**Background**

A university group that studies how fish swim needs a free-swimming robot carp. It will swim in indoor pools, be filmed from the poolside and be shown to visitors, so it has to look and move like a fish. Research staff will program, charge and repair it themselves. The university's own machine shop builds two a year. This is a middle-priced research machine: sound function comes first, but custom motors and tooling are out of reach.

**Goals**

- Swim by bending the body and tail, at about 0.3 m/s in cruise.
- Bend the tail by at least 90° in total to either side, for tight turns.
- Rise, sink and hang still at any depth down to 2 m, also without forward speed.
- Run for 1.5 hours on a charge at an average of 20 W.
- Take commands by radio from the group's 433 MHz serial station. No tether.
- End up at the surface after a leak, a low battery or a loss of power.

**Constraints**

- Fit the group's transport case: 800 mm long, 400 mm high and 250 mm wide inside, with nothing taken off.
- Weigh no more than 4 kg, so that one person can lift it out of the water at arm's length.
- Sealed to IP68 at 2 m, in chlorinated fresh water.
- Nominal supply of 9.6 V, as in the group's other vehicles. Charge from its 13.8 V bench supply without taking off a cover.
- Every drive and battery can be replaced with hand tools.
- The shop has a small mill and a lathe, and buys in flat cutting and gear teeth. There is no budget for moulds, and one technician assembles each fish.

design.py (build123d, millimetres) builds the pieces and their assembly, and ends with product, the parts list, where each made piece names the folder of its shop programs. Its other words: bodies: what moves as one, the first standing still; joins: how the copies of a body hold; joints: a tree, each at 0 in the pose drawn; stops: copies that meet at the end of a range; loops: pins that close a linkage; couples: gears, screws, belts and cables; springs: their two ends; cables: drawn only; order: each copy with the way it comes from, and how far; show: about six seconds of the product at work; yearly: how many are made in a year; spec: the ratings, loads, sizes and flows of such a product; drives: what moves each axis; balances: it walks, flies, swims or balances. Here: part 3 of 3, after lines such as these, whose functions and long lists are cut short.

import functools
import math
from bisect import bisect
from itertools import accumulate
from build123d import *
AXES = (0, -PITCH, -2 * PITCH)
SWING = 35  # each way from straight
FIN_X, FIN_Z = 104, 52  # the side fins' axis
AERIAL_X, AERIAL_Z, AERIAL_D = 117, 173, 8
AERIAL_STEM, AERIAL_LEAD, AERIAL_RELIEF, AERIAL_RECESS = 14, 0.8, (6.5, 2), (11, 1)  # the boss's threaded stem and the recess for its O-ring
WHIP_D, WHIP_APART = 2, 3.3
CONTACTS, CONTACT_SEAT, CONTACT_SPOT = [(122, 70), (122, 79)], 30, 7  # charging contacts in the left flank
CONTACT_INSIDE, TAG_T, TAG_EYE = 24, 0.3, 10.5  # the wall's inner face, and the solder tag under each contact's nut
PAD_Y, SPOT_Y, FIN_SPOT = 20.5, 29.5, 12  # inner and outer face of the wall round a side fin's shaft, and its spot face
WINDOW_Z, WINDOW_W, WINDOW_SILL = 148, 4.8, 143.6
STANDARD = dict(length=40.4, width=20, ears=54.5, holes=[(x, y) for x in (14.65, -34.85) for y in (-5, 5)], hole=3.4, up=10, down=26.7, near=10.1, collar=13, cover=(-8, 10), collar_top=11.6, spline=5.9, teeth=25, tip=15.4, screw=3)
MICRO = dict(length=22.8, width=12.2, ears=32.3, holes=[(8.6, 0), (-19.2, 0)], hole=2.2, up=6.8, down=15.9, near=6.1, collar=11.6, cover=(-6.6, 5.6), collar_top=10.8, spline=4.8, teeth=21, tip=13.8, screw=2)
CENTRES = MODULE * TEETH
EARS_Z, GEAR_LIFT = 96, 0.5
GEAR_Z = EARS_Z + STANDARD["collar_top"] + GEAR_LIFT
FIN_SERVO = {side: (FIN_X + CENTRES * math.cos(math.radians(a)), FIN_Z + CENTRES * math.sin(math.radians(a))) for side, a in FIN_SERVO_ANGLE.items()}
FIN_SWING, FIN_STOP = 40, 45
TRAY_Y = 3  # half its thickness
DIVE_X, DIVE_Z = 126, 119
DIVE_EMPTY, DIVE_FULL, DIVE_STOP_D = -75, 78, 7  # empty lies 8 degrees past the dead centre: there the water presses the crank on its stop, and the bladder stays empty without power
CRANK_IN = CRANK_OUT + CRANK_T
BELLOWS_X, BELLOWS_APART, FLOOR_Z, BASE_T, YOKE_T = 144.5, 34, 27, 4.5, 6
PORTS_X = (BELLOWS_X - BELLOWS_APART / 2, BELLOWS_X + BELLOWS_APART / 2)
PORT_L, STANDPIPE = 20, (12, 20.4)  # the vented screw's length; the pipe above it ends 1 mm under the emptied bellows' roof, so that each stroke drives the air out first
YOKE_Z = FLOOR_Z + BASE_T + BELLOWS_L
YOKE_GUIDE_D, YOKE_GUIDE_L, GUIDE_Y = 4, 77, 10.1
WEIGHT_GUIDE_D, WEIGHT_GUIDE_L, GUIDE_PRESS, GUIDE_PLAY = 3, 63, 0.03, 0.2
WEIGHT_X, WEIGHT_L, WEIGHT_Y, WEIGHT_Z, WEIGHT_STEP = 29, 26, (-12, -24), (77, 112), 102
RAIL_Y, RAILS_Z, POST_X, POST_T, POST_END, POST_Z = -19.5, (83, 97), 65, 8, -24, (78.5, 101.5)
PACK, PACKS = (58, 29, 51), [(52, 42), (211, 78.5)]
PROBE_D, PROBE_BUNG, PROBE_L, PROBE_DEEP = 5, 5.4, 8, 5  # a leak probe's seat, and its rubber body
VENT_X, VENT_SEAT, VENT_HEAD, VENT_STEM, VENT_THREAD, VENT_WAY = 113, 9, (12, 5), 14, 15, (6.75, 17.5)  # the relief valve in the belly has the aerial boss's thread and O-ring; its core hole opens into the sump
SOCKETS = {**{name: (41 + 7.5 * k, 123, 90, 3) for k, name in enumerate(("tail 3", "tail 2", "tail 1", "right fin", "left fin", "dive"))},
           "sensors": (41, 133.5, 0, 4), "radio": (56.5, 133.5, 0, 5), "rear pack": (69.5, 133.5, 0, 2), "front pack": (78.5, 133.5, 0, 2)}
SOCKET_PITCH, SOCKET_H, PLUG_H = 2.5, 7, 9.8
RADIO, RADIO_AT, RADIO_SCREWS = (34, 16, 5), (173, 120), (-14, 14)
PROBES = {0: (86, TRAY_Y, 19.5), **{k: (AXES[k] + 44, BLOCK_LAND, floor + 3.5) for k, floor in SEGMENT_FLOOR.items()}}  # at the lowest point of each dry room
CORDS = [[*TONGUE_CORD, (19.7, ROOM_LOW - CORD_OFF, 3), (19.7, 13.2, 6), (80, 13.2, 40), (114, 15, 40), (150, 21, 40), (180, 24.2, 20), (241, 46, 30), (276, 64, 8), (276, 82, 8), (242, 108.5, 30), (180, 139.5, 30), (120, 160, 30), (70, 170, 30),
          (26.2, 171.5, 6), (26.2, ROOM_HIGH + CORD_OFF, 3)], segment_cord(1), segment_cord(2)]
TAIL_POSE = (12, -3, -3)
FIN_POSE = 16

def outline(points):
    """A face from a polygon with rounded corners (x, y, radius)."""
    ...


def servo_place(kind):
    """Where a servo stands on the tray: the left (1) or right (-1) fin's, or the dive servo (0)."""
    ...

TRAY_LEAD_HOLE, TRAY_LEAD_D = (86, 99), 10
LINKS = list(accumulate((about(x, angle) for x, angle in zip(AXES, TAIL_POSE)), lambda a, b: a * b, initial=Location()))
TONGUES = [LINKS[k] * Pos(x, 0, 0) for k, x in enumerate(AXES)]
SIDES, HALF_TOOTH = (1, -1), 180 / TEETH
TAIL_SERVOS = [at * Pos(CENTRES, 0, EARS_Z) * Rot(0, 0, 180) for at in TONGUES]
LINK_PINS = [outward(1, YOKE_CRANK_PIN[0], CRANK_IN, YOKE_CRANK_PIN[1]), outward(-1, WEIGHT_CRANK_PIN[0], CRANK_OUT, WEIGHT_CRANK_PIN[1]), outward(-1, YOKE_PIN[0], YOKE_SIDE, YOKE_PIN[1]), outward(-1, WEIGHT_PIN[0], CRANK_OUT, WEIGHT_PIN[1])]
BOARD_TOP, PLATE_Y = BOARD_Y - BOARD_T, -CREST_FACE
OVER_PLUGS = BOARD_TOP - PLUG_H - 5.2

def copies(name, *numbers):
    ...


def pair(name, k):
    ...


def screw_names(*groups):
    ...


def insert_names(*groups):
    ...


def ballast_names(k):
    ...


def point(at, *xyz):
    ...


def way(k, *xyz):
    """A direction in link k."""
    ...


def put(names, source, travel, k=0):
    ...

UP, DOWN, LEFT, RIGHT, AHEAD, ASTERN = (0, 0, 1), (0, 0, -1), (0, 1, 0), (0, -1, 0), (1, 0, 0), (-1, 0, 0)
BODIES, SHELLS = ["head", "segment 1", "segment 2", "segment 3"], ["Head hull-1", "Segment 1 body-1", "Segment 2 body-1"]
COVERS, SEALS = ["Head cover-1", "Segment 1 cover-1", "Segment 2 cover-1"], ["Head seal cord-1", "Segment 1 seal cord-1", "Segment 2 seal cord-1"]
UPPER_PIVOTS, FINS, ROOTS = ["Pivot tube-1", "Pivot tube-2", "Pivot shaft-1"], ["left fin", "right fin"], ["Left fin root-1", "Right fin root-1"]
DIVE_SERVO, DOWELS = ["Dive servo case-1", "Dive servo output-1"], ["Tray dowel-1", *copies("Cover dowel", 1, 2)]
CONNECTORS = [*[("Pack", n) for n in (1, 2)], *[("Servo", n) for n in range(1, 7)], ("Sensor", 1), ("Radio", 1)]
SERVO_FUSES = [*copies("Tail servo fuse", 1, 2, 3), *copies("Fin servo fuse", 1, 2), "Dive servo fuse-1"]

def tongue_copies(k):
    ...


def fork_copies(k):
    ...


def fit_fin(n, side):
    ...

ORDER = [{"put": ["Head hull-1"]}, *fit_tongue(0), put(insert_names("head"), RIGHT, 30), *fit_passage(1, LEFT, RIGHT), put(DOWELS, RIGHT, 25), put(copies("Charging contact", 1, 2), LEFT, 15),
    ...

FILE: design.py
         put("Dorsal fin-1", RIGHT, 40), put("Dorsal plate-1", RIGHT, 30), put(screw_names("dorsal"), RIGHT, 20), *fit_fin(1, LEFT), *fit_fin(2, RIGHT),
         put("Valve O-ring-1", DOWN, 15), put("Relief valve-1", DOWN, 25), put(ballast_names(0) + ballast_names(1), DOWN, 40)]


def cable(d, finish, *spots, cores=1):
    """Spots: link, place and heading, in the straight fish's coordinates."""
    return {"d": d, "cores": cores, "finish": finish, "through": [[BODIES[k], point(LINKS[k], *at), way(k, *Vector(heading).normalized())] for k, at, heading in spots]}


def into(name, pin=0, heading=AHEAD):
    """Over the plugs and down into one of them."""
    x, z, angle, _ = SOCKETS[name]
    x, z = (x + 0.5, z + pin) if angle else (x + pin, z - 0.5)
    return [(0, (x - 5.2 * heading[0], OVER_PLUGS, z - 5.2 * heading[2]), heading), (0, (x, BOARD_TOP - PLUG_H, z), LEFT)]


def down_tube(k, y):
    """From segment k + 1 along the channel in its lug, through the window and down the pivot tube."""
    x = AXES[k]
    return [(k + 1, (x - 30, y, WINDOW_Z), AHEAD), (k + 1, (x - 5, y, WINDOW_Z), AHEAD), (k + 1, (x, y, WINDOW_Z - 5), DOWN), (k, (x, y, GEAR_Z - 0.5), DOWN)]


def out_of_tube(lane):
    """In the head, from the first pivot tube round its gear to the board."""
    return [(0, (-0.8 * lane, -7, 99.5 + lane), RIGHT), (0, (-1.8 * lane, -17 + lane, 109), UP), (0, (7, -18, 120 - lane), AHEAD), (0, (28, OVER_PLUGS, 120 - lane), AHEAD)]


def tail_lead(k):
    """A tail servo's lead, to the board. Those that twist in the pivot tubes are three loose cores of fine-stranded PTFE wire, AWG 26."""
    x, lead_z = AXES[k], EARS_Z - STANDARD["down"] + 4
    spots = [(k, (x + CENTRES - STANDARD["near"], 0, lead_z), ASTERN)]
    if k == 0:
        spots += [(0, (-2, -8, lead_z + 2), (-0.4, -1, 0.4)), (0, (-5.5, -15, 92), UP), (0, (-5.5, -16, 108), UP), *out_of_tube(0)[2:]]
    else:
        y = 0.8 if k == 1 else -0.8
        spots += [(k, (x + 4, -5.6, lead_z), RIGHT), (k, (x + 10, -11.3, lead_z), AHEAD), (k, (x + 42, -11.3, lead_z + 4), (1, 0, 0.4)), (k, (x + 57, -11.3, 100), UP), (k, (x + 57, -3, 139), UP), *down_tube(k - 1, y)]
        if k == 2:
            x = AXES[1]
            spots += [(1, (x - 1, -6, 102.5), RIGHT), (1, (x + 4.5, -11.3, 102.5), AHEAD), (1, (x + 42, -11.3, 104), AHEAD), (1, (x + 54, -10, 118), UP), (1, (x + 54, -4, 138), UP), *down_tube(0, y)]
        spots += out_of_tube(1.1 * k)
    return cable(0.9 if k else 1.3, "orange plastic", *spots, *into(f"tail {k + 1}"), cores=3)


def probe_lead(k):
    """A segment's probe hangs on the same pair as the next one ahead."""
    x, y, z = PROBES[k]
    face = y + PROBE_DEEP - PROBE_L
    spots = [(k, (x, face, z), RIGHT), (k, (x + 3, -6, z + 8), (0.3, -1, 1)), (k, (x + 8, -13.5, 76), UP), (k, (x + 8, -13.5, 112), UP), (k, (x + 7, -2, 139), UP), *down_tube(k - 1, 0)]
    if k == 1:
        return cable(0.6, "grey plastic", *spots, *out_of_tube(3.3)[:3], (0, (30, OVER_PLUGS, 121), (1, 0, 0.7)), *into("sensors", 2.5), cores=2)
    x, y, z = PROBES[1]
    return cable(0.6, "grey plastic", *spots, (1, (AXES[1] - 1, -7, 101), RIGHT), (1, (AXES[1] + 6, -14, 99), (1, 0, -0.3)), (1, (x - 6, -14, 74), DOWN), (1, (x - 3, -6, z + 8), (0.3, 1, -1)), (1, (x - 1, face, z), LEFT), cores=2)


def over_rod(x, lane):
    """Up inside the weight's rod, and out above it."""
    return [(0, (x, -lane, 116), UP), (0, (x, -19.3, 123.5), (-0.1, -1, 0.4))]


def through_tray(dx, dz, lane):
    """From behind the tray through its lead hole."""
    x, z = TRAY_LEAD_HOLE[0] + dx, TRAY_LEAD_HOLE[1] + dz
    return [(0, (x, TRAY_Y, z), RIGHT), (0, (x, 6 - lane, z), RIGHT), (0, (x, -lane, z + 6), UP), *over_rod(x + 2.5, lane + 2)]


def behind_tray(dx, dz, lane):
    """From the front of the head, over the dive servo."""
    x = TRAY_LEAD_HOLE[0] + dx
    return [(0, (132, lane, 133), ASTERN), (0, (x + 10, lane, 133), ASTERN), (0, (x, lane, 122), DOWN), (0, (x, lane, TRAY_LEAD_HOLE[1] + dz + lane - TRAY_Y), DOWN), *through_tray(dx, dz, min(lane, 12))]


def fin_lead(side):
    x, z = FIN_SERVO[side][0], FIN_SERVO[side][1] - MICRO["near"]
    y = side * (TRAY_Y - MICRO["down"] + 4)
    if side > 0:
        spots = [(0, (x - 0.5, y - 4, z - 4), RIGHT), (0, (x - 1, y - 8, z), UP), (0, (x - 1, -15.5, 95), UP), *over_rod(x - 1, 15.5)]
    else:
        spots = [(0, (x + 4, y, z - 4), AHEAD), (0, (x + 8, y, z), UP), (0, (x + 8, y, 93), UP), (0, (x - 2, y, 102), ASTERN), (0, (89, y, 99), (-1, 0, -0.3)), *through_tray(-2.5, -2, 10)]
    return cable(1.1, "orange plastic", (0, (x, y, z), DOWN), *spots, (0, (80.5, OVER_PLUGS, 126), ASTERN), *into(FINS[side < 0], heading=(-0.9, 0, -0.4)), cores=3)


def pack_lead(k, pole):
    (x, z), pin = PACKS[k], pole * SOCKET_PITCH / 2
    top = z + PACK[2] / 2
    if k == 0:
        spots = [(0, (74 + pin, -10, top), UP), (0, (76 + pin, -13, 98), (0.3, 0, 1)), *over_rod(85 + pin, 14), (0, (77 + pin, OVER_PLUGS, 126), ASTERN)]
    else:
        spots = [(0, (x - 22, 12 + pole, top), UP), (0, (x - 34, 12 + pole, 116), ASTERN), (0, (150, 12 + pole, 122), (-1, 0, 0.5)), *behind_tray(pin, 0, 12 + pole)]
    return cable(1.6, "red plastic" if pole < 0 else "black plastic", *spots, *into(("rear pack", "front pack")[k], pin, (-0.7, 0, 0.7)))


def sensor_lead(pin, *spots, cores=1):
    return cable(1, "grey plastic", *spots, (0, (78, OVER_PLUGS - 1.5, 127 + pin / 4), ASTERN), (0, (56, OVER_PLUGS - 1, 129 + pin / 4), ASTERN), *into("sensors", pin, ASTERN), cores=cores)


def aerial_lead(side):
    y = side * WHIP_APART / 2
    return cable(1.1, "black plastic", (0, (AERIAL_X, y, AERIAL_Z - AERIAL_STEM), DOWN), (0, (AERIAL_X + 6, y, 152), (1, 0, -0.3)), (0, (138, y - 3, 147.5), (1, -0.3, -0.3)), (0, (158, y - 9, 137), (1, 0, -0.6)),
                 (0, (RADIO_AT[0] - 4 + 2 * side, -9, RADIO_AT[1] + RADIO[1] / 2 - 1), DOWN))


def swim(beat):
    """The tail's wave at a quarter beat: each joint follows the one ahead by a sixth of a beat."""
    return {f"tail {k + 1}": round(size * math.sin(math.pi * (beat / 2 - k / 3)) - TAIL_POSE[k], 1) for k, size in enumerate((18, 24, 30))}


def made(folder, material, finish, **more):
    return {"folder": folder, "material": material, "finish": finish, **more}


def bought(name, material, finish, **more):
    return {"bought": name, "material": material, "finish": finish, **more}


def thread(male, d, z0, z1, x=0):
    return [{"male": male, "d": d, "pitch": {2: 0.4, 3: 0.5, 6: 1, 8: 1.25}[d], "from": [x, 0, z0], "to": [x, 0, z1]}]


WHITE, STEEL, BRASS, ACETAL = ("HDPE", "#ecebe6 plastic"), ("stainless steel 316", "stainless steel"), ("brass C360", "brass"), ("acetal (POM)", "white plastic")
FIN_RUBBER, NITRILE = ("rubber EPDM", "black rubber"), ("rubber NBR", "black rubber")
SERVO, FIN_SERVO_NAME = "hobby servo standard 55 g, metal gears, 1 N m at 6 V, with potentiometer", "hobby servo micro 13 g, metal gears, 0.18 N m at 6 V, with potentiometer"
DIVE_SERVO_NAME = "hobby servo standard 60 g, digital, 180 deg, metal gears, 1.76 N m at 6 V, with potentiometer"

product = {
    "name": "Biomimetic robot fish, swimming underwater carp",
    "yearly": 2,
    "pieces": {
        **{name: made(name.lower().replace(" ", "_"), *WHITE) for name in ("Head cover", "Segment 1 body", "Segment 1 cover", "Segment 2 body", "Segment 2 cover", "Segment 3 left half", "Segment 3 right half", "Left fin root", "Right fin root")},
        "Head hull": made("head_hull", *WHITE, threads=thread(False, AERIAL_D, AERIAL_Z - 1, AERIAL_Z - AERIAL_STEM, AERIAL_X)),
        "Aerial boss": made("aerial_boss", "PVC", "#d8cdbf plastic", threads=thread(True, AERIAL_D, -2, -AERIAL_STEM)),
        **{name: made(name.lower().replace(" ", "_"), *FIN_RUBBER) for name in ("Tail fin", "Dorsal fin", "Side fin blade")},
        **{name: made(name.lower().replace(" ", "_"), *STEEL) for name in ("Pivot tube", "Pivot shaft", "Lower pivot", "Fin shaft", "Crank", "Yoke rod", "Weight rod")},
        **{name: made(name.lower().replace(" ", "_"), *BRASS) for name in ("Pivot gear", "Tail servo gear", "Fin shaft gear", "Fin servo gear", "Link bush", "Sliding weight")},
        "Trim weight": made("trim_weight", "brass C260", "brass"),
        **{name: made(name.lower().replace(" ", "_"), *ACETAL) for name in ("Pivot clamp ring", "Fin clamp ring", "Tray", "Bladder base", "Yoke", "Guide post")},
        **{name: made(name.lower().replace(" ", "_"), "PTFE", "white plastic") for name in ("Pivot bush", "Fin bush")},
        "Dorsal plate": made("dorsal_plate", "stainless steel 316", "#7d7f80 stainless steel"),
        **{name: made(name.lower().replace(" ", "_"), "aluminium 6061-T6", "aluminium") for name in ("Servo block", "Fin keeper")},
        "Control board": made("control_board", "FR4", "green plastic"),
        "Servo case": bought(SERVO, "pa6, glass-filled", "blue plastic", grams=53.8),
        "Servo output": bought(SERVO, "brass", "brass", grams=1.2, threads=thread(False, 3, STANDARD["tip"], STANDARD["collar_top"] - 1.5)),
        "Dive servo case": bought(DIVE_SERVO_NAME, "pa6, glass-filled", "black plastic", grams=58.8),

        "Dive servo output": bought(DIVE_SERVO_NAME, "brass", "brass", grams=1.2, threads=thread(False, 3, STANDARD["tip"], STANDARD["collar_top"] - 1.5)),
        "Fin servo case": bought(FIN_SERVO_NAME, "pa6, glass-filled", "blue plastic", grams=12.7),
        "Fin servo output": bought(FIN_SERVO_NAME, "brass", "brass", grams=0.7, threads=thread(False, 2, MICRO["tip"], MICRO["collar_top"] - 1.5)),
        "Battery pack": bought("NiMH battery pack, 8 AA cells, 9.6 V 2.7 Ah, with thermal cut-out 55 C", "steel", "#2f7d4a plastic", grams=240),
        "Foam pad": bought("self-adhesive foam pad 18 x 18 x 9.5", "foam", "dark grey rubber", grams=0.4),
        "Bellows": bought("fabric-reinforced silicone bellows 31 x 20, 28 to 78 long, 1 bar", "silicone", "#d9b8a6 rubber", grams=7),
        "Bellows clamp": bought("stepless ear clamp 23.5, band 5 x 0.5, stainless", *STEEL, grams=1.8, flexible=True),
        "Relief valve": bought("pressure relief valve M8x14, opens at 0.15 bar, acetal body", *ACETAL, grams=2, threads=thread(True, AERIAL_D, 0, -VENT_STEM)),
        "Port screw": bought("vented cap screw M6x20, 3 mm bore, A4", *STEEL, grams=5.5, threads=thread(True, 6, 0, -PORT_L)),
        "Radio": bought("radio modem 433 MHz, serial 56 kbit/s, 5 V 0.5 W, two aerial ports", "FR4", "blue plastic", grams=6),
        "Aerial whip": bought("whip aerial 433 MHz, sleeved spring wire", "PVC", "#d5d8da plastic", grams=1),
        "Leak probe": bought("leak probe, two pins in a rubber bung 5.4 x 8", *NITRILE, grams=0.3),
        "Charging contact": bought("self-sealing pan head screw M3x10, O-ring under the head", *STEEL, grams=0.9, threads=thread(True, 3, 0, -10)),
        "Solder tag": bought("solder tag M3, straight", "brass, tinned", "tinned", grams=0.1),
        "Lead sleeve": bought("PTFE sleeving, 4.5 mm bore, 0.3 wall, cut to 37", "PTFE", "white plastic", grams=0.4),
        **{name: bought(f"hardened ground shaft {size} h6, cut to {length}", "bearing steel 100Cr6", "ground steel") for name, size, length in (("Yoke guide", YOKE_GUIDE_D, YOKE_GUIDE_L), ("Weight guide", WEIGHT_GUIDE_D, WEIGHT_GUIDE_L))},
        "Spacer": bought("nylon spacer 3.2 x 6 x 3", "PA6", "white plastic", grams=0.1),
        **{f"{name} servo fuse": bought(f"resettable fuse 1812, holds {hold} A, trips at {2 * hold} A", "FR4", "black plastic", grams=0.1) for name, hold in (("Tail", 0.75), ("Fin", 0.2), ("Dive", 1.1))},
        **{f"{name} {part}": bought(f"JST XH {pins}-pin keyed {part}, 3 A a pin", "PA6", "white plastic", grams=0.3) for name, pins in (("Pack", 2), ("Servo", 3), ("Sensor", 4), ("Radio", 5)) for part in ("socket", "plug")},
        **{name.rpartition("-")[0]: bought(f"nitrile O-ring cord 2 mm, 50 Shore A, joined to a ring of {round(outline(cord).outer_wire().length)} mm", *NITRILE) for name, cord in zip(SEALS, CORDS)},
        **{name: bought("ORING " + size, *NITRILE) for name, size in (("Pivot O-ring", "8x1.3"), ("Aerial O-ring", "8x1.3"), ("Valve O-ring", "8x1.3"), ("Tube O-ring", "7.5x1.5"), ("Neck O-ring", "7x1.3"), ("Fin O-ring", "6x1.3"), ("Port O-ring", "7x1.5"))},
        **{f"Screw {size}": bought("ISO7045 " + size, *STEEL) for size in ("M2x8", "M3x8", "M3x10", "M3x12", "M3x16", "M3x20", "M3x25")},
        # The thread lock is a nylon patch, which holds in acetal too.
        **{name: bought(size, *STEEL) for name, size in (("Screw M2x4, thread lock", "ISO7045 M2x4"), ("Button screw M3x5, thread lock", "ISO7380 M3x5"), ("Button screw M3x8, thread lock", "ISO7380 M3x8"), ("Root screw, thread lock", "ISO7045 M2.5x8"), ("Blade screw", "TAPPING 2.2x6.5"), ("Washer M3", "ISO7089 M3"), ("Washer M2", "ISO7089 M2"),
                                                         ("Pivot set screw, thread lock", "ISO4026 M3x4"), ("Fin set screw, thread lock", "ISO4026 M3x3"), ("Cross pin", "ISO2338 3x20"), ("Contact nut", "ISO4032 M3"),
                                                         ("Stop pin", "ISO2338 3x10"), ("Tray dowel", "ISO2338 3x12"), ("Cover dowel", "ISO2338 3x20"), ("Ballast screw, thread lock", "ISO4026 M12x16"))},
        "Insert": {"bought": "INSERT M3x5"},
    },
    "bodies": {
        "head": ["Head hull-1"],
        **{BODIES[k]: fork_copies(k - 1) + tongue_copies(k) for k in (1, 2)},
        "segment 3": fork_copies(2) + ["Segment 3 left half-1", "Segment 3 right half-1", "Tail fin-1", *screw_names("tail", "lugs"), *insert_names("tail", "lugs")],
        **{f"tail {n} rotor": [f"{name}-{n}" for name in ("Servo output", "Tail servo gear", "Washer M3", "Button screw M3x5, thread lock")] for n in (1, 2, 3)},
        **{fin: [ROOTS[n - 1], *copies("Blade screw", 3 * n - 2, 3 * n - 1, 3 * n), *[f"{name}-{n}" for name in ("Side fin blade", "Root screw, thread lock", "Fin shaft", "Stop pin", "Fin shaft gear", "Fin set screw, thread lock")]] for n, fin in enumerate(FINS, 1)},
        **{f"{fin} rotor": [f"{name}-{n}" for name in ("Fin servo output", "Fin servo gear", "Washer M2", "Screw M2x4, thread lock")] for n, fin in enumerate(FINS, 1)},
        "crank": ["Dive servo output-1", "Crank-1", "Washer M3-4", *copies("Button screw M3x5, thread lock", 4, 5, 6), *copies("Link bush", 1, 2)],
        "yoke rod": ["Yoke rod-1"], "weight rod": ["Weight rod-1"],
        "yoke": ["Yoke-1", "Link bush-3", "Button screw M3x8, thread lock-1", *copies("Bellows clamp", 3, 4)],
        "weight": ["Sliding weight-1", "Link bush-4", "Button screw M3x8, thread lock-2"],
    },
    "joins": [
        *[[name, SHELLS[k], "press"] for k in range(3) for name in (*insert_names(k), *pair("Pivot bush", k), *pair("Pivot clamp ring", k), f"Leak probe-{k + 1}")],
        *[[name, "Head hull-1", "press"] for name in (*insert_names("head"), "Fin bush-1", "Fin clamp ring-1", *DOWELS)],
        *[[name, "Head cover-1", "press"] for name in ("Fin bush-2", "Fin clamp ring-2")],
        *[[name, f"Segment 3 {side} half-1", "press"] for side, held in (("left", "tail"), ("right", "lugs")) for name in insert_names(held)],
        *[[f"{name}-{n}", f"{holder}-{n}", "press"] for name, holder in (("Lead sleeve", "Pivot tube"), ("Stop pin", "Fin shaft")) for n in (1, 2)],
        *[[name, "Bladder base-1", "press"] for name in copies("Yoke guide", 1, 2)], *[[name, "Guide post-1", "press"] for name in copies("Weight guide", 1, 2)],
        *[[f"Bellows clamp-{n}", f"Bellows-{n}", "clamp"] for n in (1, 2)], *[[f"Bellows-{n}", "Bladder base-1", "clamp"] for n in (1, 2)],  # clamps 3 and 4 hold the upper cuffs on the yoke likewise, across two bodies
        *[[f"Aerial whip-{n}", "Aerial boss-1", "glue"] for n in (1, 2)], *[[f"Foam pad-{n}", f"Battery pack-{n}", "glue"] for n in (1, 2)],
        *[[name, "Control board-1", "solder"] for name in SERVO_FUSES],
        *[[f"{name} socket-{n}", "Control board-1", "solder"] for name, n in CONNECTORS], *[[f"{name} plug-{n}", f"{name} socket-{n}", "press"] for name, n in CONNECTORS],
    ],
    "joints": [
        *[{"name": f"tail {k + 1}", "type": "hinge", "on": BODIES[k], "moves": BODIES[k + 1], "at": point(TONGUES[k], 0, 0, EARS_Z), "axis": list(UP), "range": [-SWING - a, SWING - a]} for k, a in enumerate(TAIL_POSE)],
        *[{"name": f"tail {k + 1} rotor", "type": "hinge", "on": BODIES[k], "moves": f"tail {k + 1} rotor", "at": point(TAIL_SERVOS[k], 0, 0, 0), "axis": list(UP)} for k in range(3)],
        *[{"name": fin, "type": "hinge", "on": "head", "moves": fin, "at": [FIN_X, side * PAD_Y, FIN_Z], "axis": list(LEFT), "range": [-FIN_SWING - FIN_POSE, FIN_SWING - FIN_POSE]} for fin, side in zip(FINS, SIDES)],
        *[{"name": f"{fin} rotor", "type": "hinge", "on": "head", "moves": f"{fin} rotor", "at": point(servo_place(side), 0, 0, MICRO["tip"]), "axis": list(LEFT)} for fin, side in zip(FINS, SIDES)],
        {"name": "bladder", "type": "hinge", "on": "head", "moves": "crank", "at": [DIVE_X, CRANK_IN, DIVE_Z], "axis": list(RIGHT), "range": [DIVE_EMPTY, DIVE_FULL]},
        {"name": "yoke rod", "type": "hinge", "on": "crank", "moves": "yoke rod", "at": point(LINK_PINS[0], 0, 0, 1), "axis": list(RIGHT)},
        {"name": "weight rod", "type": "hinge", "on": "crank", "moves": "weight rod", "at": point(LINK_PINS[1], 0, 0, 1), "axis": list(RIGHT)},
        # The two slides go as far as the crank takes them.
        {"name": "yoke", "type": "slide", "on": "head", "moves": "yoke", "at": [BELLOWS_X, 0, YOKE_Z], "axis": list(UP), "range": [-16.5, 25.4]},
        {"name": "weight", "type": "slide", "on": "head", "moves": "weight", "at": [WEIGHT_X, RAIL_Y, RAILS_Z[0]], "axis": list(AHEAD), "range": [-7.6, 15.1]},
    ],
    "stops": [{"joint": "bladder", "at": angle, "between": ["Crank-1", "Head cover-1"]} for angle in (DIVE_EMPTY, DIVE_FULL)],
    "loops": [{"between": ["yoke rod", "yoke"], "at": point(LINK_PINS[2], 0, 0, 1), "axis": list(RIGHT)}, {"between": ["weight rod", "weight"], "at": point(LINK_PINS[3], 0, 0, 1), "axis": list(RIGHT)}],
    "couples": [*[{"follows": f"tail {n} rotor", "drive": f"tail {n}", "ratio": -1, "between": [f"Tail servo gear-{n}", f"Pivot gear-{n}"]} for n in (1, 2, 3)],
                *[{"follows": f"{fin} rotor", "drive": fin, "ratio": -1, "between": [f"Fin servo gear-{n}", f"Fin shaft gear-{n}"]} for n, fin in enumerate(FINS, 1)]],
    "springs": [{"copy": f"Bellows-{n}", "from": ["head", [x, 0, FLOOR_Z + BASE_T]], "to": ["yoke", [x, 0, YOKE_Z]]} for n, x in enumerate(PORTS_X, 1)],
    "drives": [*[{"joint": f"tail {n}", "by": [f"Servo case-{n}", f"Servo output-{n}"], "rated": 0.38, "peak": 0.95, "speed": 350} for n in (1, 2, 3)],
               *[{"joint": fin, "by": [f"Fin servo case-{n}", f"Fin servo output-{n}"], "rated": 0.06, "peak": 0.17, "speed": 600} for n, fin in enumerate(FINS, 1)],
               {"joint": "bladder", "by": DIVE_SERVO, "rated": 0.59, "peak": 1.76, "speed": 330}],  # 2 m down it takes 0.59 N m at most to drive the 38 ml out, and none to keep them out
    # Supply: two packs of 9.6 V and 2.7 Ah, each through its own keyed plug, 3 A fuse and ideal diode (a transistor and its controller), then one main transistor.
    #   A magnet swept over the start reed (right flank, under the aerials) closes it, and the microcontroller then holds it. A magnet swept over the stop reed (under the dorsal fin)
    #   breaks that hold, whatever the program does: all drives are dead and stay so. At a leak, or under 8.4 V, the controller empties the bladder and lets go of the hold.
    # Charging: 13.8 V on the two contacts in the left flank wakes the controller with the 6 V rail off. It switches on one current source of 0.24 A for each pack, and ends the charge after 14 hours;
    #   each pack has its thermal cut-out. The relief valve is screwed out while charging, which airs the hull; its thread also takes the vacuum test before a dive.
    # 6 V rail, 8 A, from the step-down converter, which the controller enables: three tail servos (1.7 A each at stall), the dive servo (2.3 A) and two fin servos (0.6 A each).
    #   Each servo has its own driver, potentiometer and resettable fuse, and one three-wire lead to its socket; those of tail 2 and 3 run through the pivot tubes,
    #   and get their plugs' housings after they are threaded. With the probes' pair they make a bundle of 3.1 mm in a lining of 4.4.
    # 5 V rail, 0.15 A, from the linear regulator: the 8 MHz microcontroller, the thermometer and the lamp on the board,
    #   the radio (flat cable; two coaxial leads to the whips) and the three leak probes (in parallel on the sensor socket, to an analogue input).
    "cables": [
        *[tail_lead(k) for k in range(3)], *[fin_lead(side) for side in SIDES], *[pack_lead(k, pole) for k in (0, 1) for pole in (-1, 1)], *[aerial_lead(side) for side in SIDES],
        cable(1.3, "orange plastic", (0, (DIVE_X + STANDARD["near"], 19.7, DIVE_Z), AHEAD), (0, (142, 17, 125), UP), *behind_tray(2.5, 2.2, 15), *into("dive", heading=ASTERN), cores=3),
        cable(1, "grey plastic", (0, (RADIO_AT[0] + 8, -8, RADIO_AT[1] - RADIO[1] / 2 + 1), DOWN), (0, (181, -2, 107), LEFT), (0, (176, 9, 110), (-1, 0, 0.4)), (0, (150, 9, 122), (-1, 0, 0.5)), *behind_tray(0, 3, 9),
              (0, (80, OVER_PLUGS - 1, 128), (-1, 0, 0.3)), *into("radio", heading=ASTERN), cores=5),
        *[sensor_lead(-3.75 + 2.5 * n, (0, (x - TAG_EYE, CONTACT_INSIDE - TAG_T, z), (0, -1, 1)), (0, (x - TAG_EYE - 2 + 2 * n, 21.5, z + 7), UP), (0, (110 + 2 * n, 19.5, 92), UP),
                      (0, (103, 16 - 1.5 * n, 99), ASTERN), (0, (92, 10, 96), (-1, -0.7, 0)), *through_tray(3 * n - 1, -3.2, 9.5)) for n, (x, z) in enumerate(CONTACTS)],
        sensor_lead(2.5, (0, (PROBES[0][0], PROBES[0][1] + PROBE_DEEP - PROBE_L, PROBES[0][2]), RIGHT), (0, (85, -5, 25), UP), (0, (84.5, -5.5, 40), UP), (0, (83.5, -15.5, 56), UP), *over_rod(83.5, 15.5), cores=2),
        *[probe_lead(k) for k in (1, 2)],
    ],
    "order": ORDER,
    "show": [{"light": True, "seconds": 0.2},
             *[{"move": {**swim(beat), "left fin": -FIN_POSE, "right fin": -FIN_POSE, "bladder": DIVE_EMPTY * beat / 8}, "seconds": 0.3, "steady": True} for beat in range(1, 9)],
             {"move": {**{f"tail {k + 1}": SWING - a for k, a in enumerate(TAIL_POSE)}, "left fin": 30 - FIN_POSE, "right fin": -30 - FIN_POSE}, "seconds": 0.7},
             *[{"move": {**swim(beat), **{fin: 30 * (-1) ** beat - FIN_POSE for fin in FINS}, "bladder": DIVE_EMPTY + (DIVE_FULL - DIVE_EMPTY) * beat / 8}, "seconds": 0.3, "steady": True} for beat in range(1, 9)],
             {"move": {**{f"tail {n}": 0 for n in (1, 2, 3)}, "left fin": 0, "right fin": 0, "bladder": 0}, "seconds": 0.6}],
    "balances": True,
    "spec": {"grams": 3400, "volts": 9.6, "watts": 20, "run_hours": 1.5, "ip": 68, "depth_m": 2},
}
